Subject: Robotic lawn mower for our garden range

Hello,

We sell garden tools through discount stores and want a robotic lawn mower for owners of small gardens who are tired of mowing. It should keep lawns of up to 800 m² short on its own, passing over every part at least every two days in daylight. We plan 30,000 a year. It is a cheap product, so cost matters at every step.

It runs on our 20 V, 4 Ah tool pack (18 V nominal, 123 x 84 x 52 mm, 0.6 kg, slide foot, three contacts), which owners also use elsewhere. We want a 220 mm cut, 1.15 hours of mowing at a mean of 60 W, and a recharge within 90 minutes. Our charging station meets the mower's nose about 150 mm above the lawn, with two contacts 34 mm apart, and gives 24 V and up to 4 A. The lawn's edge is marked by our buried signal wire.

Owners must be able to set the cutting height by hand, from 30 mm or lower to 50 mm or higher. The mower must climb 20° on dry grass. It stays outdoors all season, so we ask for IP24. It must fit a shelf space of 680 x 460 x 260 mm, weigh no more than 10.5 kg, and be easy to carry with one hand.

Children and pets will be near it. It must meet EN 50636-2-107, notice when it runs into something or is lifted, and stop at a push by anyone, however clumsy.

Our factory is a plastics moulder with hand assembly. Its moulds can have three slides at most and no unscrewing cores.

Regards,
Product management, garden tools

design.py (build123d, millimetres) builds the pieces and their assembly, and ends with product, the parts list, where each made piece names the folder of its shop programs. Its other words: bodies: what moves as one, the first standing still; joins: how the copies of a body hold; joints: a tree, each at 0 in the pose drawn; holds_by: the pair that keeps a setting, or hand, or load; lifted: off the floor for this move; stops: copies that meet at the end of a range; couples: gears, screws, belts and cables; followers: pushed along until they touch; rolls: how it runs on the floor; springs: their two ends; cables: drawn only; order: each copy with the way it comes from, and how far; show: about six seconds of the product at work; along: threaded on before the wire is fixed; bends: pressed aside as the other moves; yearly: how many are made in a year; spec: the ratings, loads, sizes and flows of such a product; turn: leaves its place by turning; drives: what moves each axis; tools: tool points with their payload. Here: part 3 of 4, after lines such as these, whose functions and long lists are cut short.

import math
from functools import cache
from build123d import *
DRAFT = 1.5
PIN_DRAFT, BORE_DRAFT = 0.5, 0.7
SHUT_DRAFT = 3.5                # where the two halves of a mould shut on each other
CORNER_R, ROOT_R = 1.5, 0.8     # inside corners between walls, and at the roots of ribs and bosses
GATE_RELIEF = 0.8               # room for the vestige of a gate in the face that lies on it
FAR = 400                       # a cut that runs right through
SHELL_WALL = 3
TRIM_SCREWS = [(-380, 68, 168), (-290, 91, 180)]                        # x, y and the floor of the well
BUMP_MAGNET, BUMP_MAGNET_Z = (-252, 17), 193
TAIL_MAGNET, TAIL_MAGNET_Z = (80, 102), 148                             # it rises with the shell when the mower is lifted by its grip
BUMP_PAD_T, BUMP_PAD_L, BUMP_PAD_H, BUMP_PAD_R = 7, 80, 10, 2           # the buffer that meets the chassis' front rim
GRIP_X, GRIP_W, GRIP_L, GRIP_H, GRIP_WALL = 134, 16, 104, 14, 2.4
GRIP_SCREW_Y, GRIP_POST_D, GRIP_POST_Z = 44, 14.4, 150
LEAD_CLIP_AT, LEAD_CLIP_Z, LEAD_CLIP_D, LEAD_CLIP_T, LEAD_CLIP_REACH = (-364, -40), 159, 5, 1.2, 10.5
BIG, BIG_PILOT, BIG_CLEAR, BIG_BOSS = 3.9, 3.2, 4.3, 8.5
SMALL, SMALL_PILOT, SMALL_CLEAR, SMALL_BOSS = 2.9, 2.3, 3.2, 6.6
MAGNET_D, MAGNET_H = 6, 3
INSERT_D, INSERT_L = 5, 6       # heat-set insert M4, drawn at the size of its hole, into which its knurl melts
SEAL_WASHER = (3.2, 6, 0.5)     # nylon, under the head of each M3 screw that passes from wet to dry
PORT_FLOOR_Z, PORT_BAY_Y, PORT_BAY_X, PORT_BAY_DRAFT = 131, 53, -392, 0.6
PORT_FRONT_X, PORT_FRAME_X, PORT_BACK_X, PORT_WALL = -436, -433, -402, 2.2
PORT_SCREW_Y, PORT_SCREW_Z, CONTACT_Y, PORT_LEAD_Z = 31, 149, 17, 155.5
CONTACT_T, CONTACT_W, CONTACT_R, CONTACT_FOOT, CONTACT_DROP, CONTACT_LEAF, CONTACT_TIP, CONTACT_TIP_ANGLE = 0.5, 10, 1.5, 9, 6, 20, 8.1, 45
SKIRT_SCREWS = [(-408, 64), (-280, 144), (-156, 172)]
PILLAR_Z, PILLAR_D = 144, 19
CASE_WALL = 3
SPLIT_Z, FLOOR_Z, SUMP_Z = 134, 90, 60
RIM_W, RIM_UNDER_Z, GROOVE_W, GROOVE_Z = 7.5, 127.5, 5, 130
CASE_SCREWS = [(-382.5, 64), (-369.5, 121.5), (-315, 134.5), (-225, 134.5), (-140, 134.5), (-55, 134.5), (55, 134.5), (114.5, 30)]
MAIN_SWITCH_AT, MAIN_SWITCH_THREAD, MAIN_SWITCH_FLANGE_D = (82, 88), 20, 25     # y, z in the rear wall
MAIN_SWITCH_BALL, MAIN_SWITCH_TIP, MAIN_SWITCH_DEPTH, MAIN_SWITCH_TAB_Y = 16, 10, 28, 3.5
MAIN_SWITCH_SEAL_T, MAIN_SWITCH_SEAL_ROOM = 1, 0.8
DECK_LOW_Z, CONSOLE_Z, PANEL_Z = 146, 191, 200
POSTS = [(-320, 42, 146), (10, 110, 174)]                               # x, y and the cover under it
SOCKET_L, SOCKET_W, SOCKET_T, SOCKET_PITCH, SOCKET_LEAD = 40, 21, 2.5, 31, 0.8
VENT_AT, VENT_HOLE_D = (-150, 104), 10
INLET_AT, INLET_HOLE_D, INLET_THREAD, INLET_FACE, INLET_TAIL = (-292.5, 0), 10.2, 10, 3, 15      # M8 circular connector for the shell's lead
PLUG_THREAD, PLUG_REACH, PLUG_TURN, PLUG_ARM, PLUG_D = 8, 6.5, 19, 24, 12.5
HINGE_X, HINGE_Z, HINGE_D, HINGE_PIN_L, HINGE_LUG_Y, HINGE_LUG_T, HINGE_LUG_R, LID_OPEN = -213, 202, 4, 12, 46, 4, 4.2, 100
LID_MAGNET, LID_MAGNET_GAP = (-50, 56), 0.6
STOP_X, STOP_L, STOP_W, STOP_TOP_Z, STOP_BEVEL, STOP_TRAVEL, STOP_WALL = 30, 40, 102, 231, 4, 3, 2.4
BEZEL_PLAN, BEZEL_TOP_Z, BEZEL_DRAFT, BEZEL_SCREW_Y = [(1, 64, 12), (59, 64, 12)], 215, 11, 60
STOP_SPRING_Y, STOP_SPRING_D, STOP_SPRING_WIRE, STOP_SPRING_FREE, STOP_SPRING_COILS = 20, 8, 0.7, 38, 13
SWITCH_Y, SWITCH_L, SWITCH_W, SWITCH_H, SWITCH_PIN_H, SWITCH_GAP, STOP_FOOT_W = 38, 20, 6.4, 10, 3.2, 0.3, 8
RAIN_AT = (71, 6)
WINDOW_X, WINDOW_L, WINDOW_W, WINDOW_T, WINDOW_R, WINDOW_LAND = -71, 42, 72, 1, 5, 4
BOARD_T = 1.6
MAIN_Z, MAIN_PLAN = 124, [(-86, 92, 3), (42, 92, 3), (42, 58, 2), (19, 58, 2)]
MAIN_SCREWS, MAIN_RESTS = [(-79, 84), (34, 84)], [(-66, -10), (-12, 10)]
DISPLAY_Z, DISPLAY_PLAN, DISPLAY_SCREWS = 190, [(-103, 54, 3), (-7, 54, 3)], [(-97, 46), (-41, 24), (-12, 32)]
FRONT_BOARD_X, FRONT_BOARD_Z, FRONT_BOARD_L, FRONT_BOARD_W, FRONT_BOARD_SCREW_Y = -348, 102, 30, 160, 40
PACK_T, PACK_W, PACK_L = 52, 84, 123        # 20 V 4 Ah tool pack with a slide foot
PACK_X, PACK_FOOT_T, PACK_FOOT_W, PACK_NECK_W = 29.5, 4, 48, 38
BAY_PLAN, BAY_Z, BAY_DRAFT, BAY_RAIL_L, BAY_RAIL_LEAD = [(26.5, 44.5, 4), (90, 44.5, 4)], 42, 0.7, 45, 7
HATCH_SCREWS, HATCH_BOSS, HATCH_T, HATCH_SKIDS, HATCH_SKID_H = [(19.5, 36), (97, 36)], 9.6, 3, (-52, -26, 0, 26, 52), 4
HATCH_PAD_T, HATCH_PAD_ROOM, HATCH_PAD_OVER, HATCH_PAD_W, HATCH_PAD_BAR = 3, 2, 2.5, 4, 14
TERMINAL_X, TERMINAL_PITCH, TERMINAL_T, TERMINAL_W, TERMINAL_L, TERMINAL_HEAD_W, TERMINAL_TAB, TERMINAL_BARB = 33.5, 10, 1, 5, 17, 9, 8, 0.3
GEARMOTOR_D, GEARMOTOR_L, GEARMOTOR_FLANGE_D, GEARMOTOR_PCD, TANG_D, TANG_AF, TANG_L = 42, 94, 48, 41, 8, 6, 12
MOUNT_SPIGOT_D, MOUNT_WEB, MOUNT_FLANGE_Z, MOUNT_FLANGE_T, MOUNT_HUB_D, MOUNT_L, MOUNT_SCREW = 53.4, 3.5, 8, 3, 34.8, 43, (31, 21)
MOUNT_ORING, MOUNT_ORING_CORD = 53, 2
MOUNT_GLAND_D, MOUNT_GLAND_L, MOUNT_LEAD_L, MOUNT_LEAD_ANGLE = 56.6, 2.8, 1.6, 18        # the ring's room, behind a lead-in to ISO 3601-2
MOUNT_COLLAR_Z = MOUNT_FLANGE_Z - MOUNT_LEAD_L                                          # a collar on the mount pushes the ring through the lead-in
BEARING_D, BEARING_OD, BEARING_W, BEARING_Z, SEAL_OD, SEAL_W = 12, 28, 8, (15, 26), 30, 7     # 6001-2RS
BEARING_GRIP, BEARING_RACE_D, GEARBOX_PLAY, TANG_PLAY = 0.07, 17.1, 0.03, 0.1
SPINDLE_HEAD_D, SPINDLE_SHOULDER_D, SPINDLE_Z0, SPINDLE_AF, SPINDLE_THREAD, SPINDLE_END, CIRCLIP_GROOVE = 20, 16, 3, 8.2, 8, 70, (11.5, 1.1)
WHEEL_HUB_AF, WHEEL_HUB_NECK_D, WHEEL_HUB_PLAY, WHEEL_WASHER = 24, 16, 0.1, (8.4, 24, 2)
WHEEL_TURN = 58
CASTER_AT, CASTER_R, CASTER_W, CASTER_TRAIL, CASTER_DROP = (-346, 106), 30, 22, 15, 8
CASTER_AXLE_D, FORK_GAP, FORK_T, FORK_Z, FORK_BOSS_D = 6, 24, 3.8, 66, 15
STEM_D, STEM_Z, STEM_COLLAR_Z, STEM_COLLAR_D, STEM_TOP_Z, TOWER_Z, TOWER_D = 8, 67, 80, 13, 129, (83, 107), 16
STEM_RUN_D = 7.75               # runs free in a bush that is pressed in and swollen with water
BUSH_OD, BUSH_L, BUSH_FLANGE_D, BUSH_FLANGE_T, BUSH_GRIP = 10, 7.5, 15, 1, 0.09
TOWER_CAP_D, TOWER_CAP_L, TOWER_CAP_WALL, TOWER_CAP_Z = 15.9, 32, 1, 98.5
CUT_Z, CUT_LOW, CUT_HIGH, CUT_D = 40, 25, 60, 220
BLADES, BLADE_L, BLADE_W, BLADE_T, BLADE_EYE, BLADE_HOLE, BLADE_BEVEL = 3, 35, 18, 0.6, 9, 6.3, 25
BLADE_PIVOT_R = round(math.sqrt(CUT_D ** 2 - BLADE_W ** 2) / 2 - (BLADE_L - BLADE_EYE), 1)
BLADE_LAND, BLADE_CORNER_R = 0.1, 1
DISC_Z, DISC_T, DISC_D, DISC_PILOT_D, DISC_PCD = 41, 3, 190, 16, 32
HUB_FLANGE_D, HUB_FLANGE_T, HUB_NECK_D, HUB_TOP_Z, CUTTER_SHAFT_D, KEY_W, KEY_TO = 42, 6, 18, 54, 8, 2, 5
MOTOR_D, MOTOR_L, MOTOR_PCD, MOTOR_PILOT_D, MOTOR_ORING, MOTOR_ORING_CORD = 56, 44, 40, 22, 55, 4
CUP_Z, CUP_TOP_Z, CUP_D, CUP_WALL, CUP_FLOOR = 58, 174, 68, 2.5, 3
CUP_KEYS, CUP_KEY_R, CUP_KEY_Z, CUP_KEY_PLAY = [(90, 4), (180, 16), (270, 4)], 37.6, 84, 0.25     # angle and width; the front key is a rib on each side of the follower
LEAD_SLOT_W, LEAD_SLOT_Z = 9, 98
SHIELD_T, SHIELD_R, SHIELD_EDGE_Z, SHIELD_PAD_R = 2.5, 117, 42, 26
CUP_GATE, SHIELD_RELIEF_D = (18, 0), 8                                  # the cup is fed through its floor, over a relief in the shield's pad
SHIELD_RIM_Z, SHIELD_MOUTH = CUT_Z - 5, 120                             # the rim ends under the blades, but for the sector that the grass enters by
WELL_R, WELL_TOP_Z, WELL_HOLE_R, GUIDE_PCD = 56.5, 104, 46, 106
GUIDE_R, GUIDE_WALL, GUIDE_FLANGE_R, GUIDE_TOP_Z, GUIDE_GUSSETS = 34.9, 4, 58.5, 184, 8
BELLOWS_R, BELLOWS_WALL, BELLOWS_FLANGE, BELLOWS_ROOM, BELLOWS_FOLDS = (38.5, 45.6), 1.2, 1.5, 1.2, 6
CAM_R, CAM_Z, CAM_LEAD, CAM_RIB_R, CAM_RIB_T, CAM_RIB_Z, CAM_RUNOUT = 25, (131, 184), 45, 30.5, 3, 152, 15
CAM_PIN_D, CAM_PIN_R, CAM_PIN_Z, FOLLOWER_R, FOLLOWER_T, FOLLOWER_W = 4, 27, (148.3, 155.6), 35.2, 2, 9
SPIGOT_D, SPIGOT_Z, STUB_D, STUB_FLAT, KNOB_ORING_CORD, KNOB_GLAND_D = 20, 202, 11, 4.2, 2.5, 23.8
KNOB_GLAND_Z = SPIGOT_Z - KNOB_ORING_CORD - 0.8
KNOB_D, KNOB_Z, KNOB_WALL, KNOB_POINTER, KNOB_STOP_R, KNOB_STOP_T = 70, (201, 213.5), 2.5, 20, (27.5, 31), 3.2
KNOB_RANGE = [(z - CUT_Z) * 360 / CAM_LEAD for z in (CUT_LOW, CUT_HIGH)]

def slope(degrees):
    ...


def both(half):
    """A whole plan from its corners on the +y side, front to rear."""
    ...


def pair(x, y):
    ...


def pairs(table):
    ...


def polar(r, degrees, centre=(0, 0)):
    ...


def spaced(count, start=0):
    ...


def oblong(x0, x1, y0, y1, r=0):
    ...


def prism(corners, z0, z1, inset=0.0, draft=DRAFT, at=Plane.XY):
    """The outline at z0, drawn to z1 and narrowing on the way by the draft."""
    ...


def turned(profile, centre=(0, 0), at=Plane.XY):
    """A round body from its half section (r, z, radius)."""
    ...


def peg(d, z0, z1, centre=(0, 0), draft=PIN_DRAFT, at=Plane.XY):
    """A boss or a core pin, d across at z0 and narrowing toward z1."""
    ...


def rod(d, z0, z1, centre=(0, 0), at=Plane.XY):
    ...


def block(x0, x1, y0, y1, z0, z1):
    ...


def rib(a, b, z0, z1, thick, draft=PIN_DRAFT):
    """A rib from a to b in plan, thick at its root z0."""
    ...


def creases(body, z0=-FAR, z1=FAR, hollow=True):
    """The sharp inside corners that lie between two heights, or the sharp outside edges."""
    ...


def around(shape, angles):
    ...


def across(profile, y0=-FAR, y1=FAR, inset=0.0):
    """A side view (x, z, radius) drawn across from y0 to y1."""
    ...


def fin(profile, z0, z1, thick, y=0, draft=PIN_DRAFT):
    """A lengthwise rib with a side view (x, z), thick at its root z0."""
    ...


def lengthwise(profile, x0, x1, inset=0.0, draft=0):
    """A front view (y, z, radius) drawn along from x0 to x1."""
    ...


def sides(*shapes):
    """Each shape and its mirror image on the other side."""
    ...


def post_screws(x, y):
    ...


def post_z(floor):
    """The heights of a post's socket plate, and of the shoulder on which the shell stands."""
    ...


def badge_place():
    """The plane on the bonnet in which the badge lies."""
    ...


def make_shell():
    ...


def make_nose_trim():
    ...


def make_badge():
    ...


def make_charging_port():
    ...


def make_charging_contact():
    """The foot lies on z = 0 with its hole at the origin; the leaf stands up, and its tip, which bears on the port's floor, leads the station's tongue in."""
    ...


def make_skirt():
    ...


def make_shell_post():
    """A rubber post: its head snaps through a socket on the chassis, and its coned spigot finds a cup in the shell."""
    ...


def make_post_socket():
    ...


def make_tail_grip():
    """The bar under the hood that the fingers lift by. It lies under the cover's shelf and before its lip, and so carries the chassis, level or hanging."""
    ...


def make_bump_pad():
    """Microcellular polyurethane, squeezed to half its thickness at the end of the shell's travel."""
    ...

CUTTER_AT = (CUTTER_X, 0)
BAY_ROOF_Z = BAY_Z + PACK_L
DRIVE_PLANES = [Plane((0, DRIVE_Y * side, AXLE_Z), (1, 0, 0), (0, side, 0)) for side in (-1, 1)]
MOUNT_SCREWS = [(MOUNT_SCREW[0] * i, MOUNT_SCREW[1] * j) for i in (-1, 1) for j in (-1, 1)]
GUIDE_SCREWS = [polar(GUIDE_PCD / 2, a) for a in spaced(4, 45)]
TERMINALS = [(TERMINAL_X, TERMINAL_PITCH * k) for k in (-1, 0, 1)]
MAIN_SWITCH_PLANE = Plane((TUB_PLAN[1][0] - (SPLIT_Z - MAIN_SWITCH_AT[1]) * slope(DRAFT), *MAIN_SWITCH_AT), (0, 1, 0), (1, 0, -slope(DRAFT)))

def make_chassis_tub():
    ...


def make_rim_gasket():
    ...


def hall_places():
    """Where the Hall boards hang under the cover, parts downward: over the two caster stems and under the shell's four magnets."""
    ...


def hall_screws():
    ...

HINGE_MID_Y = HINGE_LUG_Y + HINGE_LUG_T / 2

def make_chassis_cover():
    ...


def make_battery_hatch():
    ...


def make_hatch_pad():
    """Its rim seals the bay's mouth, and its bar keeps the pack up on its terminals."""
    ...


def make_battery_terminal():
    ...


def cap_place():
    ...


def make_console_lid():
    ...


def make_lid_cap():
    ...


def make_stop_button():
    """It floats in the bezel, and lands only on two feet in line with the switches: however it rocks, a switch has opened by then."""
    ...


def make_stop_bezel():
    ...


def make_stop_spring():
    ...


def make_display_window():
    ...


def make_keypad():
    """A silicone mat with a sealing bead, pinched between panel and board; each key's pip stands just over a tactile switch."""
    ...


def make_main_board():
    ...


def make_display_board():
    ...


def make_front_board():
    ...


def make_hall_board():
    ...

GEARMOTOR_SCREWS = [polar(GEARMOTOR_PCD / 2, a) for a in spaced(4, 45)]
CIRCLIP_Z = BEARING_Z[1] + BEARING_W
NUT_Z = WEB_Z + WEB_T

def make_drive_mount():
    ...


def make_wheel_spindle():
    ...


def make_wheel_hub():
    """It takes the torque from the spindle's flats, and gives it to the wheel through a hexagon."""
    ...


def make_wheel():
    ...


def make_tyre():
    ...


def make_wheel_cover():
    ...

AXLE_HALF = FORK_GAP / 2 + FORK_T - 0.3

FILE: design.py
AXLE_HEAD, AXLE_GROOVE, AXLE_CLIP_Z, AXLE_END = (10, 2), (5, 0.75), AXLE_HALF + 0.2, AXLE_HALF + 3.2
STEM_CLIP_Z = TOWER_Z[1] + BUSH_FLANGE_T + CASTER_DROP
STEM_GROOVE, STEM_POCKET_D = (6, 0.75), MAGNET_D + 0.05


def caster_axle_hole():
    return rod(CASTER_AXLE_D - 0.1, -FAR, FAR, (CASTER_TRAIL, CASTER_R), Plane.XZ)


def make_caster_fork():
    half, y, seat = FORK_GAP / 2 + FORK_T, (FORK_GAP + FORK_T) / 2, STEM_D / 2 - 0.05
    side = across([(-9, FORK_Z), (CASTER_TRAIL - 6, CASTER_R - 7.5, 6), (CASTER_TRAIL + 7, CASTER_R - 7.5, 6), (CASTER_TRAIL + 9, FORK_Z)])
    leg = rib((-20, y), (40, y), FORK_Z, CASTER_R - 8, FORK_T)
    crown = prism(oblong(-20, 40, -half + 1, half - 1), FORK_Z, FORK_Z - 3.5)
    with BuildPart() as fork:
        add([crown, *sides(leg)])
        add(side, mode=Mode.INTERSECT)
        add(peg(FORK_BOSS_D, FORK_Z, STEM_COLLAR_Z, draft=1))
        add([across([(5, FORK_Z - 1), (5, STEM_COLLAR_Z - 2), (CASTER_TRAIL + 7, FORK_Z - 1)]).intersect(rib((0, 0), (40, 0), FORK_Z - 2, STEM_COLLAR_Z, 2.6)).solids()[0]])
        add(turned([(0, FORK_Z + 0.5), (seat, FORK_Z + 0.5), (seat, STEM_Z + 7), (seat + 0.07, STEM_COLLAR_Z - 0.6), (seat + 0.5, STEM_COLLAR_Z), (0, STEM_COLLAR_Z)]), mode=Mode.SUBTRACT)
        add(caster_axle_hole(), mode=Mode.SUBTRACT)
    return fork.part


def make_caster_wheel():
    w, hub = CASTER_W / 2, FORK_GAP / 2 - 0.2
    with BuildPart() as wheel:
        with BuildSketch(Plane.XZ):
            with BuildLine():
                Polyline((CASTER_R - 2, w), (CASTER_R - 4, w), (CASTER_R - 4.3, 1.5), (6.6, 1.5), (6.3, hub), (CASTER_AXLE_D / 2 + 0.2, hub), (CASTER_AXLE_D / 2 + 0.1, 0), (CASTER_R, 0))
                TangentArc((CASTER_R, 0), (CASTER_R - 2, w), tangent=(-0.02, 1))
            make_face()
            mirror(about=Plane.XZ)
        revolve(axis=Axis.Z)
    return wheel.part


def make_caster_axle():
    r, (head_d, head_h), (groove_d, groove_w) = CASTER_AXLE_D / 2, AXLE_HEAD, AXLE_GROOVE
    groove, end = AXLE_CLIP_Z, AXLE_END
    with BuildPart() as axle:
        with BuildSketch(Plane.XZ):
            Polygon((0, -AXLE_HALF - head_h), (head_d / 2, -AXLE_HALF - head_h), (head_d / 2, -AXLE_HALF), (r, -AXLE_HALF), (r, groove), (groove_d / 2, groove), (groove_d / 2, groove + groove_w),
                    (r, groove + groove_w), (r, end - 0.5), (r - 0.5, end), (0, end), align=None)
        revolve(axis=Axis.Z)
    return axle.part


def stem_profile():
    """Half section (r, z): knurled foot, collar, journal with the groove of the drop stop."""
    r, run, collar, groove = STEM_D / 2, STEM_RUN_D / 2, STEM_COLLAR_D / 2, STEM_GROOVE[0] / 2
    top = TOWER_Z[0] - BUSH_FLANGE_T
    return [(r - 0.5, STEM_Z), (r, STEM_Z + 0.5), (r, STEM_COLLAR_Z), (collar, STEM_COLLAR_Z), (collar, top), (run, top), (run, STEM_CLIP_Z), (groove, STEM_CLIP_Z),
            (groove, STEM_CLIP_Z + STEM_GROOVE[1]), (run, STEM_CLIP_Z + STEM_GROOVE[1]), (run, STEM_TOP_Z - 0.4), (run - 0.4, STEM_TOP_Z)]


def make_caster_stem():
    with BuildPart() as stem:
        with BuildSketch(Plane.XZ):
            Polygon((0, STEM_Z), *stem_profile(), (0, STEM_TOP_Z), align=None)
        revolve(axis=Axis.Z)
        with Locations((0, 0, STEM_TOP_Z)):
            Hole(STEM_POCKET_D / 2, MAGNET_H)
    return stem.part


# ================================================================ cutter; these stand on the cutter's axis at their height in the mower
MOTOR_SCREWS = [polar(MOTOR_PCD / 2, a) for a in spaced(4, 45)]
DISC_SCREWS = [polar(DISC_PCD / 2, a) for a in spaced(3, 60)]
MOTOR_Z, SHIELD_Z = CUP_Z + CUP_FLOOR, CUP_Z - BELLOWS_ROOM - SHIELD_T
CAM_PIN_PLANE = Plane((0, 0, 0), (0, -1, 0), (-1, 0, 0))
BLADE_SHOULDER = (6, DISC_Z - CUT_Z)


def make_blade():
    bevel = (BLADE_T - BLADE_LAND) / slope(BLADE_BEVEL)
    with BuildPart() as blade:
        with BuildSketch(Plane.YZ.offset(-BLADE_EYE)):
            Polygon((0, 0), (BLADE_W / 2, 0), (BLADE_W / 2, BLADE_LAND), (BLADE_W / 2 - bevel, BLADE_T), (0, BLADE_T), align=None)
            mirror(about=Plane.YZ)
        extrude(amount=BLADE_L)
        with BuildSketch():
            with Locations((BLADE_L / 2 - BLADE_EYE, 0)):
                RectangleRounded(BLADE_L, BLADE_W, BLADE_CORNER_R)
            Circle(BLADE_HOLE / 2, mode=Mode.SUBTRACT)
        extrude(amount=BLADE_T, mode=Mode.INTERSECT)
    return blade.part


def make_blade_disc():
    r, top = DISC_D / 2, DISC_Z + DISC_T
    pivots = [polar(BLADE_PIVOT_R, a) for a in spaced(BLADES)]
    with BuildPart() as disc:
        with BuildSketch(Plane.XZ):
            Polygon((DISC_PILOT_D / 2, DISC_Z), (r, DISC_Z), (r - 0.2, top + 5), (r - 2.4, top + 5), (r - 2.6, top), (DISC_PILOT_D / 2 + 0.5, top), (DISC_PILOT_D / 2, top - 0.5), align=None)
        revolve(axis=Axis.Z)
        add(around(rib((HUB_FLANGE_D / 2 + 2, 0), (r - 1.5, 0), top, top + 4, 2), spaced(2 * BLADES)))
        add([peg(10.5, top, top + 6, at) for at in pivots])
        add([rod(INSERT_D, DISC_Z, top + 6, at) for at in pivots], mode=Mode.SUBTRACT)
        add([rod(4.5, DISC_Z, top, at) for at in DISC_SCREWS], mode=Mode.SUBTRACT)
    return disc.part


def hub_profile():
    """Half section (r, z): the disc's pilot, the flange, the neck that runs in the shield's labyrinth."""
    pilot, flange, neck, face = DISC_PILOT_D / 2 - 0.05, HUB_FLANGE_D / 2, HUB_NECK_D / 2, DISC_Z + DISC_T
    return [(pilot - 0.5, DISC_Z), (pilot, DISC_Z + 0.5), (pilot, face), (flange, face), (flange, face + HUB_FLANGE_T), (neck, face + HUB_FLANGE_T), (neck, HUB_TOP_Z - 0.5), (neck - 0.5, HUB_TOP_Z)]


def make_disc_hub():
    with BuildPart() as hub:
        with BuildSketch(Plane.XZ):
            Polygon((CUTTER_SHAFT_D / 2, DISC_Z), *hub_profile(), (CUTTER_SHAFT_D / 2, HUB_TOP_Z), align=None)
        revolve(axis=Axis.Z)
        with BuildSketch(Plane.XY.offset(DISC_Z)):
            Rectangle(KEY_TO, KEY_W, align=(Align.MIN, Align.CENTER))       # keyway DIN 6885 for an 8 shaft
            with Locations(*DISC_SCREWS):
                Circle(2)
        extrude(amount=HUB_TOP_Z - DISC_Z, mode=Mode.SUBTRACT)
    return hub.part


def make_blade_shield():
    top, neck, knee = SHIELD_Z + SHIELD_T, HUB_NECK_D / 2 + 1, SHIELD_R - 12
    rim = turned([(SHIELD_R - SHIELD_T, SHIELD_EDGE_Z), (SHIELD_R, SHIELD_EDGE_Z), (SHIELD_R - 0.2, SHIELD_RIM_Z), (SHIELD_R - SHIELD_T + 0.2, SHIELD_RIM_Z)])
    mouth = prism([(0, 0), *(polar(FAR, 180 + SHIELD_MOUTH / 2 * k) for k in (-1, 0, 1))], SHIELD_EDGE_Z, SHIELD_RIM_Z, 0, -45)
    with BuildPart() as shield:
        with BuildSketch(Plane.XZ):
            Polygon((neck, CUP_Z), (SHIELD_PAD_R - 0.2, CUP_Z), (SHIELD_PAD_R, top), (knee, top), (SHIELD_R - 0.3, SHIELD_EDGE_Z + 5), (SHIELD_R, SHIELD_EDGE_Z), (SHIELD_R - SHIELD_T, SHIELD_EDGE_Z),
                    (SHIELD_R - SHIELD_T - 0.2, SHIELD_EDGE_Z + 3.8), (knee - 1, SHIELD_Z), (neck + 2.4, SHIELD_Z), (neck + 2.2, SHIELD_Z - 3.3), (neck + 0.2, SHIELD_Z - 3.3), align=None)
        revolve(axis=Axis.Z)
        fillet(creases(shield.part, z1=SHIELD_Z), CORNER_R)
        add(rim.cut(mouth))
        add(around(rib((BELLOWS_R[1] + 4, 0), (knee - 2, 0), top, top + 5, 1.8), spaced(12)))
        fillet(creases(shield.part, top, top), ROOT_R)
        add(peg(SHIELD_RELIEF_D, CUP_Z, CUP_Z - GATE_RELIEF, CUP_GATE, 10), mode=Mode.SUBTRACT)
        add([rod(4.5, SHIELD_Z, CUP_Z, at) for at in MOTOR_SCREWS], mode=Mode.SUBTRACT)
    return shield.part


def lead_slot(z0, z1, draft=1):
    return prism(oblong(CAM_R, CUP_KEY_R + 4, -LEAD_SLOT_W / 2, LEAD_SLOT_W / 2), z0, z1, 0, -draft)


def radial_bar(width, z0, z1, r0, r1, angle, draft=PIN_DRAFT):
    """A bar from r0 out to r1, with its draft along the radius: its flanks run parallel from z0 to z1."""
    return lengthwise(oblong(-width / 2, width / 2, z0, z1), r0, r1, 0, draft).rotate(Axis.Z, angle)


def make_motor_cup():
    keys = [radial_bar(width, CUP_KEY_Z, CUP_TOP_Z, CUP_D / 2 - 2, CUP_KEY_R, angle) for angle, width in CUP_KEYS]
    with BuildPart() as cup:
        add(keys)
        add(radial_bar(FOLLOWER_W + 2, CUP_KEY_Z - 1, CUP_TOP_Z + 1, CUP_D / 2 - 3, CUP_KEY_R + 1, 180, -PIN_DRAFT), mode=Mode.SUBTRACT)
        add(radial_bar(FOLLOWER_W + 3, CAM_PIN_Z[0] - 6, CAM_PIN_Z[1] + 6, CUP_D / 2 - 2, FOLLOWER_R, 180))
        add(peg(CUP_D, CUP_Z, CUP_TOP_Z, draft=-PIN_DRAFT))
        add([peg(CUP_D - 2 * CUP_WALL, MOTOR_Z, CUP_TOP_Z, draft=-PIN_DRAFT), lead_slot(LEAD_SLOT_Z, CUP_TOP_Z, SHUT_DRAFT)], mode=Mode.SUBTRACT)
        fillet(creases(cup.part, MOTOR_Z, MOTOR_Z), CORNER_R)
        add([rod(MOTOR_PILOT_D + 0.2, CUP_Z, MOTOR_Z), *(rod(4.5, CUP_Z, MOTOR_Z, at) for at in MOTOR_SCREWS)], mode=Mode.SUBTRACT)
        add([rod(CAM_PIN_D + 0.05, CAM_R, CUP_KEY_R + 1, (0, z), CAM_PIN_PLANE) for z in CAM_PIN_Z], mode=Mode.SUBTRACT)
    return cup.part


def make_cam_follower():
    """Two pegs on a plate that is welded to the cup: they pass through its wall, and take the cam's thread between them."""
    with BuildPart() as follower:
        with BuildSketch(CAM_PIN_PLANE.offset(FOLLOWER_R)):
            with Locations((0, sum(CAM_PIN_Z) / 2)):
                SlotCenterToCenter(CAM_PIN_Z[1] - CAM_PIN_Z[0], FOLLOWER_W, rotation=90)
        extrude(amount=FOLLOWER_T, taper=DRAFT)
        pin = [(0, CAM_PIN_R), (CAM_PIN_D / 2 - 0.4, CAM_PIN_R), (CAM_PIN_D / 2, CAM_PIN_R + 0.4), (CAM_PIN_D / 2, FOLLOWER_R), (0, FOLLOWER_R)]
        add([turned(pin, (0, z), CAM_PIN_PLANE) for z in CAM_PIN_Z])
    return follower.part


GUIDE_FLANGE_Z = WELL_TOP_Z + CASE_WALL + BELLOWS_ROOM
GUIDE_SLOT_Z = GUIDE_FLANGE_Z + 2


def guide_slots(z0, z1, reach):
    """Each widens outward by its draft, and runs parallel from z0 to z1."""
    half = lambda width, r: (r, (width + CUP_KEY_PLAY) / 2 + (r - CUP_KEY_R) * slope(PIN_DRAFT))
    return [prism(both([half(width, GUIDE_R - 2), half(width, reach)]), z0, z1, 0, 0).rotate(Axis.Z, angle) for angle, width in CUP_KEYS]


def guide_reliefs():
    """The keys pass freely through the flange, and bear above it."""
    return [prism(oblong(GUIDE_R - 2, GUIDE_R + GUIDE_WALL + CORNER_R + 0.5, -width / 2 - 1.2, width / 2 + 1.2), WELL_TOP_Z, GUIDE_SLOT_Z, 0, SHUT_DRAFT).rotate(Axis.Z, angle) for angle, width in CUP_KEYS]


def make_cup_guide():
    """A tube in four staves. The cup's three keys run in the slots between them; the motor's lead leaves by the fourth."""
    foot, top, outside = WELL_TOP_Z + BELLOWS_ROOM, GUIDE_FLANGE_Z, GUIDE_R + GUIDE_WALL
    lean = (GUIDE_TOP_Z - foot) * slope(PIN_DRAFT)
    gusset = fin([(outside - 2, top - 1), (GUIDE_PCD / 2, top - 1), (outside + 1.5, GUIDE_TOP_Z - 2), (outside - 2, GUIDE_TOP_Z - 2)], top - 1, GUIDE_TOP_Z, 3)
    with BuildPart() as guide:
        with BuildSketch(Plane.XZ):
            Polygon((GUIDE_R, foot), (WELL_HOLE_R + 3.6, foot), (WELL_HOLE_R + 3.6, WELL_TOP_Z), (GUIDE_FLANGE_R, WELL_TOP_Z), (GUIDE_FLANGE_R - 0.2, top), (outside, top),
                    (outside - lean, GUIDE_TOP_Z), (GUIDE_R + lean + 0.6, GUIDE_TOP_Z), (GUIDE_R + lean, GUIDE_TOP_Z - 1), align=None)
        revolve(axis=Axis.Z)
        fillet(creases(guide.part, top, top), CORNER_R)
        add(around(gusset, spaced(GUIDE_GUSSETS, 180 / GUIDE_GUSSETS)))
        fillet(creases(guide.part, top), ROOT_R)
        add(guide_reliefs(), mode=Mode.SUBTRACT)
        add([*guide_slots(GUIDE_SLOT_Z, GUIDE_TOP_Z + 1, outside + 2), lead_slot(GUIDE_SLOT_Z, GUIDE_TOP_Z), *(rod(BIG_CLEAR, WELL_TOP_Z, top, at) for at in GUIDE_SCREWS)], mode=Mode.SUBTRACT)
    return guide.part


def bellows_line(shift):
    """The folds' outside, or with a shift their inside."""
    z0, z1 = CUP_Z + 2, WELL_TOP_Z - 4
    steps = 2 * BELLOWS_FOLDS - 1
    return [((BELLOWS_R[1] if k % 2 else BELLOWS_R[0] + 1.4 * BELLOWS_WALL) - shift, z0 + (z1 - z0) * k / steps) for k in range(steps + 1)]


def make_bellows():
    """Its lower flange is clamped between cup and shield, its upper one between tub and guide."""
    wall, foot = 1.4 * BELLOWS_WALL, CUP_Z - BELLOWS_ROOM
    out, inner = bellows_line(0), bellows_line(wall)
    with BuildPart() as bellows:
        with BuildSketch(Plane.XZ):
            Polygon((SHIELD_PAD_R + 1, foot), (out[0][0], foot), *out, (out[-1][0], WELL_TOP_Z), (WELL_HOLE_R + 3, WELL_TOP_Z), (WELL_HOLE_R + 3, WELL_TOP_Z + BELLOWS_FLANGE),
                    (inner[-1][0], WELL_TOP_Z + BELLOWS_FLANGE), *inner[::-1], (inner[0][0], foot + BELLOWS_FLANGE), (SHIELD_PAD_R + 1, foot + BELLOWS_FLANGE), align=None)
        revolve(axis=Axis.Z)
    return bellows.part


def cam_thread(r0, r1, below, above, lean=0):
    """A band that winds round the cam at its lead, through the knob's range and a run-out at each end; its outside and its ends may lean."""
    start, end = KNOB_RANGE[0] - CAM_RUNOUT, KNOB_RANGE[1] + CAM_RUNOUT
    sections, flare = [], (below + above) * slope(lean)
    for k in range(32):
        a, ahead = start + (end - start) * k / 31, flare * (2 * k / 31 - 1)
        section = Wire.make_polygon([(r0, ahead, -below), (r1 + flare, ahead, -below), (r1, 0, above), (r0, 0, above)])
        sections.append(Pos(0, 0, CAM_RIB_Z + a * CAM_LEAD / 360) * section.rotate(Axis.Z, 180 + a))
    return Solid.make_loft(sections)


def make_height_cam():
    """A drum with nearly one turn of thread, which runs between the follower's two pegs."""
    thread, top = cam_thread(CAM_R - 1.5, CAM_RIB_R, CAM_RIB_T / 2, CAM_RIB_T / 2), KNOB_Z[1] - KNOB_WALL
    spigot = SPIGOT_D / 2
    relief = cam_thread(CAM_R - 1.2, CAM_R + 2, 50, 0, SHUT_DRAFT).cut(peg(2 * CAM_R - 1.6, CAM_Z[0], CAM_Z[1], draft=-BORE_DRAFT))      # under the thread the drum narrows downward
    with BuildPart() as cam:
        with BuildSketch(Plane.XZ):
            Polygon((CAM_R - 2.6, CAM_Z[0]), (CAM_R + 0.7, CAM_Z[0]), (CAM_R, CAM_Z[1]), (spigot + 0.2, CAM_Z[1]), (spigot - 0.02, SPIGOT_Z - 0.8), (spigot - 0.6, SPIGOT_Z), (STUB_D / 2, SPIGOT_Z),
                    (STUB_D / 2 - 0.1, top), (BIG_PILOT / 2 + 0.05, top), (BIG_PILOT / 2 - 0.06, SPIGOT_Z - 2.5), (spigot - 2.6, SPIGOT_Z - 2.5), (spigot - 2.4, CAM_Z[1] - 2.5), (CAM_R - 3.3, CAM_Z[1] - 2.5), align=None)
        revolve(axis=Axis.Z)
        fillet(creases(cam.part, z1=SPIGOT_Z - 1), CORNER_R)
        add(relief, mode=Mode.SUBTRACT)
        add(thread)
        add(prism(oblong(STUB_FLAT, STUB_D, -STUB_D, STUB_D), SPIGOT_Z, top, 0, -PIN_DRAFT), mode=Mode.SUBTRACT)
    return cam.part


def make_height_knob():
    r, (z0, z1) = KNOB_D / 2, KNOB_Z
    roof = z1 - KNOB_WALL
    with BuildPart() as knob:
        with BuildSketch(Plane.XZ):
            Polygon((0, roof), (r - KNOB_WALL - 1, roof), (r - KNOB_WALL, z0), (r, z0), (r - 0.6, z1 - 1.5), (r - 2, z1), (0, z1), align=None)
        revolve(axis=Axis.Z)
        fillet(creases(knob.part), CORNER_R)
        # three grips on top, the longest of which points at the scale; ribs round the rim
        add([rib(polar(7, a), polar(r - (3 if k == 0 else 10), a), z1, z1 + 3.5, 3.4, 5) for k, a in enumerate(spaced(3, KNOB_POINTER))])
        add([peg(3, z0, z1 - 2, polar(r - 0.6, a), 2) for a in spaced(18, KNOB_POINTER)])
        add(turned([(SPIGOT_D / 2 + 1.2, roof), (KNOB_GLAND_D / 2 + 2, roof), (KNOB_GLAND_D / 2 + 1.9, SPIGOT_Z), (SPIGOT_D / 2 + 1.3, SPIGOT_Z)]))
        add(peg(STUB_D + 4.6, roof, SPIGOT_Z + 1))
        fillet(creases(knob.part, roof, roof), ROOT_R)
        add(peg(STUB_D + 0.2, SPIGOT_Z + 1, roof).cut(prism(oblong(STUB_FLAT + 0.1, STUB_D, -STUB_D, STUB_D), SPIGOT_Z, roof, 0, -PIN_DRAFT)), mode=Mode.SUBTRACT)
        add(rod(BIG_CLEAR, roof, z1), mode=Mode.SUBTRACT)
        add(rib((-STUB_D / 2, 0), (0, 0), roof, roof + GATE_RELIEF, BIG_PILOT, 5), mode=Mode.SUBTRACT)       # over the cam's gate
        add(rib(polar(KNOB_STOP_R[0] - 4, KNOB_POINTER), polar(r - 1.5, KNOB_POINTER), roof, z0, KNOB_STOP_T))
    return knob.part


# ================================================================ bought parts, to their catalogue sizes
def round_part(*profile):
    with BuildPart() as part:
        with BuildSketch(Plane.XZ):
            Polygon(*profile, align=None)
        revolve(axis=Axis.Z)
    return part.part


def ring(bore, outside, height):
    return round_part((bore / 2, 0), (outside / 2, 0), (outside / 2, height), (bore / 2, height))


def screw(d, length, head_d, head_h, crown, point, socket=0):
    """A screw whose head narrows to crown, with a hexagon socket of that size or else a cross recess."""
    r, rim = d / 2, head_d / 2
    with BuildPart() as part:
        with BuildSketch(Plane.XZ):
            Polygon((0, -length), (r - point * 0.48, -length), (r, point - length), (r, 0), (rim, 0), (rim, head_h * (0.9 if crown > 0.85 * head_d else 0.45)), (crown / 2, head_h), (0, head_h), align=None)
        revolve(axis=Axis.Z)
        with BuildSketch(Plane.XY.offset(head_h)):
            if socket:
                RegularPolygon(socket / 2, 6, major_radius=False)
            else:
                with PolarLocations(0, 2, angular_range=180):
                    Rectangle(d, d / 4)
        extrude(amount=-head_h / 2, mode=Mode.SUBTRACT)
    return part.part


def make_tapping_screw(d, length):
    return screw(d, length, round(1.9 * d, 1), 0.83 * d, 1.25 * d, 0.8 * d)


def make_button_screw(length):
    return screw(4, length, 7.6, 2.2, 3.4, 0.5, 2.5)


def make_nut(d, af, height, collar=0):
    with BuildPart() as nut:
        with BuildSketch():
            RegularPolygon(af / 2, 6, major_radius=False)
        extrude(amount=height)
        if collar:
            with Locations((0, 0, height)):
                Cone(af / 2 - 0.4, af / 2 - 1.3, collar, align=(Align.CENTER, Align.CENTER, Align.MIN))
        Cylinder(d / 2, 4 * height, mode=Mode.SUBTRACT)
    return nut.part


def make_clip(groove, outside, thick, mouth):
    with BuildPart() as clip:
        with BuildSketch():
            Circle(outside / 2)
            Circle(groove / 2, mode=Mode.SUBTRACT)
            Rectangle(outside, mouth, align=(Align.MIN, Align.CENTER), mode=Mode.SUBTRACT)
        extrude(amount=thick)
    return clip.part


def make_o_ring(bore, cord):
    with BuildPart() as o_ring:
        Torus((bore + cord) / 2, cord / 2)
    return o_ring.part


def make_grooved_pin(d, length):
    c = d / 10
    with BuildPart() as pin:
        add(turned([(0, -length / 2), (d / 2 - c, -length / 2), (d / 2, c - length / 2), (d / 2, length / 2 - c), (d / 2 - c, length / 2), (0, length / 2)]))
        with BuildSketch():
            with PolarLocations(d / 2, 3):
                Rectangle(2 * c, c)
        extrude(amount=length / 6, both=True, mode=Mode.SUBTRACT)
    return pin.part


def make_outer_ring():
    r, c = BEARING_OD / 2, 0.3
    return round_part((BEARING_RACE_D / 2, 0), (r - c, 0), (r, c), (r, BEARING_W - c), (r - c, BEARING_W), (BEARING_RACE_D / 2, BEARING_W))


def make_shaft_seal():
    r, rim = BEARING_D / 2, SEAL_OD / 2
    return round_part((rim, 0), (rim, SEAL_W), (r + 1, SEAL_W), (r + 1, SEAL_W - 2), (r, 2.5), (r, 1.5), (r + 2.5, 0.8), (r + 2.5, SEAL_W - 1.8), (rim - 1.8, SEAL_W - 1.8), (rim - 1.8, 0))


def make_bush():
    r, body = STEM_D / 2 + 0.02, BUSH_L - BUSH_FLANGE_T
    return round_part((r, -body), (BUSH_OD / 2 - 0.4, -body), (BUSH_OD / 2, 0.8 - body), (BUSH_OD / 2, 0), (BUSH_FLANGE_D / 2, 0), (BUSH_FLANGE_D / 2, BUSH_FLANGE_T),
                      (r + 0.4, BUSH_FLANGE_T), (r, BUSH_FLANGE_T - 0.4))


def make_gearmotor_case():
    r, flange = GEARMOTOR_D / 2, GEARMOTOR_FLANGE_D / 2
    with BuildPart() as case:
        with BuildSketch(Plane.XZ):
            Polygon((TANG_D / 2 + 0.05, 2), (BEARING_OD / 2, 2), (BEARING_OD / 2, 0), (flange, 0), (flange, -6), (r, -6), (r, -48), (r - 1, -48), (r - 1, -51), (r, -51),
                    (r, 8 - GEARMOTOR_L), (r - 2, 7 - GEARMOTOR_L), (r - 2, -GEARMOTOR_L), (0, -GEARMOTOR_L), (0, -14), (TANG_D / 2 + 0.05, -14), align=None)
        revolve(axis=Axis.Z)
        with Locations(*GEARMOTOR_SCREWS):
            Hole(1.5, 6)
    return case.part


def make_gearmotor_shaft():
    with BuildPart() as shaft:
        add(rod(TANG_D, -14, TANG_L))
        with BuildSketch(Plane.XY.offset(SPINDLE_Z0 - 0.5)):
            with GridLocations(0, TANG_AF - 0.06 + 4, 1, 2):
                Rectangle(2 * TANG_D, 4)
        extrude(amount=TANG_L, mode=Mode.SUBTRACT)
    return shaft.part


def make_cutter_motor():
    r, top = MOTOR_D / 2, MOTOR_Z + MOTOR_L
    with BuildPart() as motor:
        with BuildSketch(Plane.XZ):
            Polygon((5.05, MOTOR_Z - 2), (MOTOR_PILOT_D / 2, MOTOR_Z - 2), (MOTOR_PILOT_D / 2, MOTOR_Z), (r, MOTOR_Z), (r, MOTOR_Z + 8), (r - 0.6, MOTOR_Z + 8), (r - 0.6, top - 10),
                    (r, top - 10), (r, top - 2), (r - 2, top), (0, top), (0, top - 8), (5.05, top - 8), align=None)
        revolve(axis=Axis.Z)
        add([rod(4, MOTOR_Z, MOTOR_Z + 7, at) for at in MOTOR_SCREWS], mode=Mode.SUBTRACT)
    return motor.part


def make_cutter_shaft():
    r = CUTTER_SHAFT_D / 2 - 0.01
    with BuildPart() as shaft:
        add([rod(10, HUB_TOP_Z, MOTOR_Z + MOTOR_L - 8), rod(2 * r, DISC_Z + 0.5, HUB_TOP_Z)])
        add(block(r - 1, KEY_TO - 0.2, -KEY_W / 2 + 0.01, KEY_W / 2 - 0.01, DISC_Z + 2, HUB_TOP_Z - 1))
        add(rod(4, DISC_Z, DISC_Z + 12), mode=Mode.SUBTRACT)
    return shaft.part


def make_blade_screw():
    d, length = BLADE_SHOULDER
    with BuildPart() as part:
        add(turned([(0, -7), (1.6, -7), (2, -6.5), (2, 0), (d / 2, 0), (d / 2, length), (5.5, length), (5.5, length + 1), (3, length + 2.5), (0, length + 2.5)]))
        with BuildSketch(Plane.XY.offset(length + 2.5)):
            RegularPolygon(1.25, 6, major_radius=False)
        extrude(amount=-1.8, mode=Mode.SUBTRACT)
    return part.part


def make_battery():
    neck_end = PACK_X + PACK_FOOT_T + 3.4
    with BuildPart() as pack:
        add(prism(oblong(neck_end, PACK_X + PACK_T, -PACK_W / 2, PACK_W / 2, 7), BAY_Z, BAY_ROOF_Z, 0, 0))
        fillet(pack.faces().sort_by(Axis.Z)[-1].edges(), CORNER_R)
        add([block(PACK_X, PACK_X + PACK_FOOT_T, -PACK_FOOT_W / 2, PACK_FOOT_W / 2, BAY_Z + 40, BAY_ROOF_Z), block(PACK_X, neck_end, -PACK_NECK_W / 2, PACK_NECK_W / 2, BAY_Z + 8, BAY_ROOF_Z)])
        add([block(x - TERMINAL_W / 2 - 0.5, x + TERMINAL_W / 2 + 0.5, y - TERMINAL_T / 2, y + TERMINAL_T / 2, BAY_ROOF_Z - TERMINAL_L, BAY_ROOF_Z) for x, y in TERMINALS], mode=Mode.SUBTRACT)
    return pack.part


def make_switch_case():
    with BuildPart() as case:
        Box(SWITCH_L, SWITCH_W, SWITCH_H, align=(Align.CENTER, Align.CENTER, Align.MIN))
        with Locations((0, 0, SWITCH_H)):
            Hole(1.25, SWITCH_PIN_H + 3.5)
    return case.part


def make_switch_plunger():
    return round_part((0, SWITCH_H - 3), (1.2, SWITCH_H - 3), (1.2, SWITCH_H + SWITCH_PIN_H), (0, SWITCH_H + SWITCH_PIN_H))


def make_main_switch():
    r, flange = MAIN_SWITCH_THREAD / 2, MAIN_SWITCH_FLANGE_D / 2
    with BuildPart() as case:
        add(turned([(0, -20), (r - 1.5, -20), (r - 1.5, -12), (r, -12), (r, 0), (flange, 0), (flange - 0.5, 2.5), (0, 2.5)]))
        Sphere(MAIN_SWITCH_BALL / 2 + 0.2, mode=Mode.SUBTRACT)
        add([block(x - 0.4, x + 0.4, -2.4, 2.4, -20, -MAIN_SWITCH_DEPTH) for x in (-MAIN_SWITCH_TAB_Y, MAIN_SWITCH_TAB_Y)])
    return case.part


def make_rocker():
    r = MAIN_SWITCH_BALL / 2
    with BuildPart() as rocker:
        Sphere(r)
        add(lengthwise([(-r, -4), (r, -4), (r, 2.5 + r * slope(2 * MAIN_SWITCH_TIP)), (0, 2.5), (-r, 2.5)], -r, r), mode=Mode.INTERSECT)
    return rocker.part


def make_lead_clip():
    """It is drawn shut, with its screw at the origin."""
    r, axis = LEAD_CLIP_D / 2, (-LEAD_CLIP_REACH, LEAD_CLIP_D / 2 + LEAD_CLIP_T)
    with BuildPart() as clip:
        with BuildSketch(Plane.XZ):
            with Locations((-LEAD_CLIP_REACH, 0)):
                Rectangle(LEAD_CLIP_REACH + 5, 2 * LEAD_CLIP_T, align=(Align.MIN, Align.MIN))
            with Locations(axis):
                Circle(r + LEAD_CLIP_T)
                Circle(r, mode=Mode.SUBTRACT)
        extrude(amount=5, both=True)
        Cylinder(2.2, 10, mode=Mode.SUBTRACT)
    return clip.part


def make_lcd():
    with BuildPart() as lcd:
        Box(WINDOW_L, WINDOW_W, 5, align=(Align.CENTER, Align.CENTER, Align.MIN))
    return lcd.part


def make_vent():
    r, t = VENT_HOLE_D / 2, CASE_WALL
    return round_part((0, -t - 2), (r - 0.5, -t - 2), (r + 0.8, -t), (r, -t), (r, 0), (r + 2.5, 0), (r + 2, 2.5), (0, 2.5))


def make_tower_cap():
    r, t = TOWER_CAP_D / 2, TOWER_CAP_WALL
    return round_part((r, 0), (r + t, 0), (r + t, TOWER_CAP_L), (r, TOWER_CAP_L + t), (0, TOWER_CAP_L + t), (0, TOWER_CAP_L), (r, TOWER_CAP_L))


def make_inlet():
    r, bore, floor = INLET_THREAD / 2, PLUG_THREAD / 2, INLET_FACE - PLUG_REACH - 0.5
    return round_part((0, -INLET_TAIL), (2.5, -INLET_TAIL), (2.5, 3 - INLET_TAIL), (r, 3 - INLET_TAIL), (r, 0), (6.5, 0), (6.5, INLET_FACE - 0.4), (6.1, INLET_FACE),
                      (bore, INLET_FACE), (bore, floor), (0, floor))

def make_inlet_plug():
    r, bore = PLUG_D / 2, PLUG_THREAD / 2
    with BuildPart() as plug:
        add(turned([(0, 0), (bore - 0.4, 0), (bore, 0.4), (bore, PLUG_REACH), (5, PLUG_REACH), (5, 11), (r, 11), (r, PLUG_TURN + r - 2), (r - 2, PLUG_TURN + r), (0, PLUG_TURN + r)]))
        add(rod(PLUG_D - 1.6, 0, PLUG_ARM, (0, PLUG_TURN), Plane.YZ))
    return plug.part


def make_ring_terminal():
    with BuildPart() as terminal:
        with BuildSketch():
            Circle(2.8)
            Rectangle(9, 3.4, align=(Align.MAX, Align.CENTER))
            Circle(1.6, mode=Mode.SUBTRACT)
        extrude(amount=0.6)
    return terminal.part


# ================================================================ where the copies stand
DOWN = Rot(180, 0, 0)
CUTTER = Pos(*CUTTER_AT)
DRIVES = [plane.location for plane in DRIVE_PLANES]
WHEELS = [drive * Rot(0, 0, -side * WHEEL_TURN) for drive, side in zip(DRIVES, (-1, 1))]
CASTERS = [Pos(*at) for at in pair(*CASTER_AT)]
CASTER_AXLES = [caster * Pos(CASTER_TRAIL, 0, CASTER_R) * Rot(90 * side, 0, 0) for caster, side in zip(CASTERS, (-1, 1))]
BLADE_PIVOTS = [CUTTER * Rot(0, 0, a) * Pos(BLADE_PIVOT_R, 0) for a in spaced(BLADES)]
POST_SEATS = [(x, y, *post_z(floor)) for x, y, floor in pairs(POSTS)]
BUMP_PAD_PLACE = Pos(PORT_BAY_X + SHELL_WALL, 0, PORT_FLOOR_Z - SHELL_WALL) * Rot(0, 90 + PORT_BAY_DRAFT, 0) * Pos(-BUMP_PAD_H / 2, 0)
LEAD_CLIP, MAIN_SWITCH = Pos(*LEAD_CLIP_AT, LEAD_CLIP_Z) * DOWN, MAIN_SWITCH_PLANE.offset(MAIN_SWITCH_SEAL_ROOM).location
PORT_BACK = Plane((PORT_BACK_X, 0, PORT_SCREW_Z), (0, 0, -1), (-1, 0, 0)).location
HINGE_PINS = [Pos(HINGE_X, HINGE_MID_Y * side, HINGE_Z) * Rot(-90 * side, 0, 0) for side in (-1, 1)]
PANEL_UNDER_Z, PLUG_Z = PANEL_Z - CASE_WALL, DECK_LOW_Z + INLET_FACE - PLUG_REACH

if __name__ == "__main__":
    big, small, middling, short = make_tapping_screw(BIG, 13), *(make_tapping_screw(SMALL, length) for length in (9.5, 8, 6.5))
    contact, post, socket, magnet = make_charging_contact(), make_shell_post(), make_post_socket(), rod(MAGNET_D, 0, MAGNET_H)
    terminal, hall, spring, switch, plunger = make_battery_terminal(), make_hall_board(), make_stop_spring(), make_switch_case(), make_switch_plunger()
    mount, spindle, wheel, tyre, wheel_cover = make_drive_mount(), make_wheel_spindle(), make_wheel(), make_tyre(), make_wheel_cover()
    gearmotor, gear_shaft, gear_screw, mount_ring = make_gearmotor_case(), make_gearmotor_shaft(), screw(3, 8, 5.5, 3, 5, 0.4, 2.5), make_o_ring(MOUNT_ORING, MOUNT_ORING_CORD)
    inner_ring, outer_ring, seal, circlip = ring(BEARING_D, BEARING_RACE_D, BEARING_W), make_outer_ring(), make_shaft_seal(), make_clip(CIRCLIP_GROOVE[0], 15, 1, 3)
    wheel_hub, wheel_washer, wheel_nut = make_wheel_hub(), ring(*WHEEL_WASHER), make_nut(8, 13, 6.8, 2.4)
    fork, caster_wheel, axle, stem, bush = make_caster_fork(), make_caster_wheel(), make_caster_axle(), make_caster_stem(), make_bush()
    axle_clip, stem_clip = make_clip(AXLE_GROOVE[0], 11, 0.7, 4.1), make_clip(STEM_GROOVE[0], 12, 0.7, 5.3)
    blade, blade_screw, insert, long_m4, short_m4 = make_blade(), make_blade_screw(), round_part((2, 0), (INSERT_D / 2, 0), (INSERT_D / 2, -INSERT_L), (2, -INSERT_L)), make_button_screw(12), make_button_screw(8)
    hinge_pin, seal_washer, tower_cap = make_grooved_pin(HINGE_D, HINGE_PIN_L), ring(*SEAL_WASHER), make_tower_cap()
    electrode, electrode_nut, eye = screw(3, 10, 5.6, 2.4, 3.2, 0.4), make_nut(3, 5.5, 2.4, 1.6), make_ring_terminal()
    assembly = Compound(children=[
        Location() * make_chassis_tub(),  # Chassis tub-1
        Pos(0, 0, GROOVE_Z) * make_rim_gasket(),  # Rim gasket-1
        Location() * make_chassis_cover(),  # Chassis cover-1
        *[Pos(*at, SPLIT_Z + CASE_WALL) * big for at in pairs(CASE_SCREWS)],  # Cover screw
        Pos(*INLET_AT, DECK_LOW_Z) * make_inlet(),  # Charge socket-1
        Pos(*INLET_AT, DECK_LOW_Z - CASE_WALL) * DOWN * make_nut(INLET_THREAD, 12, 2.5),  # Charge socket nut-1
        Pos(*INLET_AT, PLUG_Z) * Rot(0, 0, 90) * make_inlet_plug(),  # Charge plug-1
        Pos(*VENT_AT, DECK_LOW_Z) * make_vent(),  # Vent-1
        MAIN_SWITCH * make_main_switch(),  # Main switch-1
        MAIN_SWITCH * make_rocker(),  # Main switch rocker-1
        MAIN_SWITCH_PLANE.location * ring(MAIN_SWITCH_THREAD, MAIN_SWITCH_FLANGE_D, MAIN_SWITCH_SEAL_T),  # Main switch seal-1
        MAIN_SWITCH_PLANE.location * Pos(0, 0, -CASE_WALL) * DOWN * make_nut(MAIN_SWITCH_THREAD, 24, 3),  # Main switch nut-1

        Location() * make_shell(),  # Shell-1
        Location() * make_nose_trim(),  # Nose trim-1
        *[Pos(x, y, z - SHELL_WALL) * DOWN * small for x, y, z in pairs(TRIM_SCREWS)],  # Trim screw
        badge_place() * make_badge(),  # Badge-1
        Location() * make_charging_port(),  # Charging port-1
        *[Pos(PORT_BAY_X + SHELL_WALL + 0.2, y, PORT_SCREW_Z) * Rot(0, 90, 0) * small for y in (-PORT_SCREW_Y, PORT_SCREW_Y)],  # Port screw
        *[PORT_BACK * Pos(0, y) * contact for y in (-CONTACT_Y, CONTACT_Y)],  # Charging contact
        *[PORT_BACK * Pos(0, y, CONTACT_T) * short for y in (-CONTACT_Y, CONTACT_Y)],  # Contact screw
        Location() * make_skirt(),  # Skirt-1
        *[Pos(x, y, PILLAR_Z - 3) * DOWN * big for x, y in pairs(SKIRT_SCREWS)],  # Skirt screw
        *[Pos(*at, BUMP_MAGNET_Z) * magnet for at in pair(*BUMP_MAGNET)],  # Bump magnet
        *[Pos(*at, TAIL_MAGNET_Z) * magnet for at in pair(*TAIL_MAGNET)],  # Tail magnet
        BUMP_PAD_PLACE * make_bump_pad(),  # Bump pad-1
        LEAD_CLIP * make_lead_clip(),  # Lead clip-1
        LEAD_CLIP * Pos(0, 0, 2 * LEAD_CLIP_T) * big,  # Lead clip screw-1
        Location() * make_tail_grip(),  # Tail grip-1
        *[Pos(*at, GRIP_POST_Z - 3) * DOWN * big for at in pair(GRIP_X, GRIP_SCREW_Y)],  # Grip screw
        *[Pos(x, y, low + SOCKET_T) * post for x, y, low, _ in POST_SEATS],  # Shell post
        *[Pos(x, y, low) * socket for x, y, low, _ in POST_SEATS],  # Post socket
        *[Pos(*at, low + SOCKET_T) * small for x, y, low, _ in POST_SEATS for at in post_screws(x, y)],  # Lower socket screw

        Location() * make_console_lid(),  # Console lid-1
        cap_place() * make_lid_cap(),  # Lid cap-1
        *[Pos(*at, PANEL_Z + LID_MAGNET_GAP) * magnet for at in pair(*LID_MAGNET)],  # Lid magnet
        *[Pos(*at, PANEL_Z - MAGNET_H) * magnet for at in pair(*LID_MAGNET)],  # Panel magnet
        *[place * hinge_pin for place in HINGE_PINS],  # Hinge pin
        Location() * make_stop_button(),  # Stop button-1
        Location() * make_stop_bezel(),  # Stop bezel-1
        *[Pos(*at, PANEL_Z + STOP_WALL) * small for at in pair(STOP_X, BEZEL_SCREW_Y)],  # Bezel screw
        *[Pos(*at, PANEL_Z) * spring for at in pair(STOP_X, STOP_SPRING_Y)],  # Stop spring
        *[Pos(*at, PANEL_Z) * switch for at in pair(STOP_X, SWITCH_Y)],  # Stop switch
        *[Pos(*at, PANEL_Z) * plunger for at in pair(STOP_X, SWITCH_Y)],  # Stop switch plunger
        *[Pos(*at, PANEL_Z) * seal_washer for at in pair(*RAIN_AT)],  # Electrode washer
        *[Pos(*at, PANEL_Z + SEAL_WASHER[2]) * electrode for at in pair(*RAIN_AT)],  # Rain electrode
        *[Pos(*at, PANEL_UNDER_Z - 0.6) * eye for at in pair(*RAIN_AT)],  # Ring terminal
        *[Pos(*at, PANEL_UNDER_Z - 0.6) * DOWN * electrode_nut for at in pair(*RAIN_AT)],  # Electrode nut
        Pos(WINDOW_X, 0, PANEL_Z - WINDOW_T) * make_display_window(),  # Display window-1
        Location() * make_keypad(),  # Keypad-1
        Pos(0, 0, DISPLAY_Z - BOARD_T) * make_display_board(),  # Display board-1
        Pos(WINDOW_X, 0, DISPLAY_Z) * make_lcd(),  # LCD-1
        *[Pos(*at, DISPLAY_Z - BOARD_T) * DOWN * middling for at in pairs(DISPLAY_SCREWS)],  # Display screw

        Pos(0, 0, MAIN_Z) * make_main_board(),  # Main board-1
        *[Pos(*at, MAIN_Z + BOARD_T) * small for at in pairs(MAIN_SCREWS)],  # Main board screw
        Pos(FRONT_BOARD_X, 0, FRONT_BOARD_Z) * make_front_board(),  # Front board-1
        *[Pos(*at, FRONT_BOARD_Z + BOARD_T) * small for at in pair(FRONT_BOARD_X, FRONT_BOARD_SCREW_Y)],  # Front board screw
        *[place * hall for place in hall_places()],  # Hall board
        *[place * Pos(0, 0, BOARD_T) * middling for place in hall_screws()],  # Hall board screw
        *[Plane((x, y - TERMINAL_T / 2, BAY_ROOF_Z + CASE_WALL), (0, 0, 1), (0, 1, 0)).location * terminal for x, y in TERMINALS],  # Battery terminal
        Location() * make_battery(),  # Battery-1
        Pos(0, 0, BAY_Z - HATCH_PAD_ROOM) * make_hatch_pad(),  # Hatch pad-1
        Location() * make_battery_hatch(),  # Battery hatch-1
        *[Pos(*at, BAY_Z) * DOWN * insert for at in pairs(HATCH_SCREWS)],  # Hatch insert
        *[Pos(*at, BAY_Z - HATCH_PAD_ROOM - HATCH_T) * DOWN * long_m4 for at in pairs(HATCH_SCREWS)],  # Hatch screw

        *[place * mount for place in DRIVES],  # Drive mount
        *[place * Pos(0, 0, MOUNT_COLLAR_Z - MOUNT_GLAND_L / 2) * mount_ring for place in DRIVES],  # Mount O-ring
        *[place * Pos(*at, MOUNT_FLANGE_Z + MOUNT_FLANGE_T) * big for place in DRIVES for at in MOUNT_SCREWS],  # Mount screw
        *[place * gearmotor for place in DRIVES],  # Gearmotor
        *[place * gear_shaft for place in WHEELS],  # Gearmotor shaft
        *[place * Pos(*at, MOUNT_WEB) * seal_washer for place in DRIVES for at in GEARMOTOR_SCREWS],  # Gearmotor washer
        *[place * Pos(*at, MOUNT_WEB + SEAL_WASHER[2]) * gear_screw for place in DRIVES for at in GEARMOTOR_SCREWS],  # Gearmotor screw
        *[place * spindle for place in WHEELS],  # Wheel spindle
        *[place * Pos(0, 0, z) * outer_ring for place in DRIVES for z in BEARING_Z],  # Bearing outer ring
        *[place * Pos(0, 0, z) * inner_ring for place in DRIVES for z in BEARING_Z],  # Bearing inner ring
        *[place * Pos(0, 0, CIRCLIP_Z) * circlip for place in DRIVES],  # Spindle circlip
        *[place * Pos(0, 0, MOUNT_L - SEAL_W) * seal for place in DRIVES],  # Shaft seal
        *[place * wheel_hub for place in WHEELS],  # Wheel hub
        *[place * wheel for place in WHEELS],  # Wheel
        *[place * tyre for place in WHEELS],  # Tyre
        *[place * Pos(0, 0, NUT_Z) * wheel_washer for place in WHEELS],  # Wheel washer
        *[place * Pos(0, 0, NUT_Z + WHEEL_WASHER[2]) * wheel_nut for place in WHEELS],  # Wheel nut
        *[place * wheel_cover for place in WHEELS],  # Wheel cover

        *[caster * seat * bush for caster in CASTERS for seat in (Pos(0, 0, TOWER_Z[0]) * DOWN, Pos(0, 0, TOWER_Z[1]))],  # Caster bush
        *[place * fork for place in CASTERS],  # Caster fork
        *[place * stem for place in CASTERS],  # Caster stem
        *[place * Pos(0, 0, STEM_CLIP_Z) * stem_clip for place in CASTERS],  # Stem clip
        *[place * Pos(0, 0, STEM_TOP_Z - MAGNET_H) * magnet for place in CASTERS],  # Lift magnet
        *[place * Pos(0, 0, TOWER_CAP_Z) * tower_cap for place in CASTERS],  # Tower cap
        *[place * caster_wheel for place in CASTER_AXLES],  # Caster wheel
        *[place * axle for place in CASTER_AXLES],  # Caster axle
        *[place * Pos(0, 0, AXLE_CLIP_Z) * axle_clip for place in CASTER_AXLES],  # Axle clip

        CUTTER * make_bellows(),  # Bellows-1
        CUTTER * make_cup_guide(),  # Cup guide-1
        *[CUTTER * Pos(*at, GUIDE_FLANGE_Z) * big for at in GUIDE_SCREWS],  # Guide screw
        CUTTER * make_motor_cup(),  # Motor cup-1
        CUTTER * make_cam_follower(),  # Cam follower-1
        CUTTER * make_height_cam(),  # Height cam-1
        CUTTER * Pos(0, 0, KNOB_GLAND_Z + KNOB_ORING_CORD / 2) * make_o_ring(SPIGOT_D, KNOB_ORING_CORD),  # Knob O-ring-1
        CUTTER * make_height_knob(),  # Height knob-1
        CUTTER * Pos(0, 0, KNOB_Z[1]) * big,  # Knob screw-1
        CUTTER * make_cutter_motor(),  # Cutter motor-1
        CUTTER * make_cutter_shaft(),  # Cutter motor shaft-1
        CUTTER * Pos(0, 0, MOTOR_Z + MOTOR_ORING_CORD / 2) * make_o_ring(MOTOR_ORING, MOTOR_ORING_CORD),  # Motor O-ring-1
        CUTTER * make_blade_shield(),  # Blade shield-1
        *[CUTTER * Pos(*at, SHIELD_Z) * DOWN * long_m4 for at in MOTOR_SCREWS],  # Motor screw
        CUTTER * make_disc_hub(),  # Disc hub-1
        CUTTER * Pos(0, 0, DISC_Z - 1) * ring(4.3, 12, 1),  # Hub washer-1
        CUTTER * Pos(0, 0, DISC_Z - 1) * DOWN * long_m4,  # Hub screw-1
        CUTTER * make_blade_disc(),  # Blade disc-1
        *[CUTTER * Pos(*at, DISC_Z) * DOWN * short_m4 for at in DISC_SCREWS],  # Disc screw
        *[place * Pos(0, 0, DISC_Z) * DOWN * insert for place in BLADE_PIVOTS],  # Blade insert
        *[place * Pos(0, 0, CUT_Z) * blade for place in BLADE_PIVOTS],  # Blade
        *[place * Pos(0, 0, DISC_Z) * DOWN * blade_screw for place in BLADE_PIVOTS],  # Blade screw
    ])


# ================================================================ the product
def copies(name, first, last=None):
    """Name-first to Name-last; with one number."""
    return [f"{name}-{k}" for k in (range(first, last + 1) if last else range(1, first + 1))]


def made(name, material, finish, **more):
    return {name: {"folder": name.lower().replace(" ", "_"), "material": material, "finish": finish, **more}}
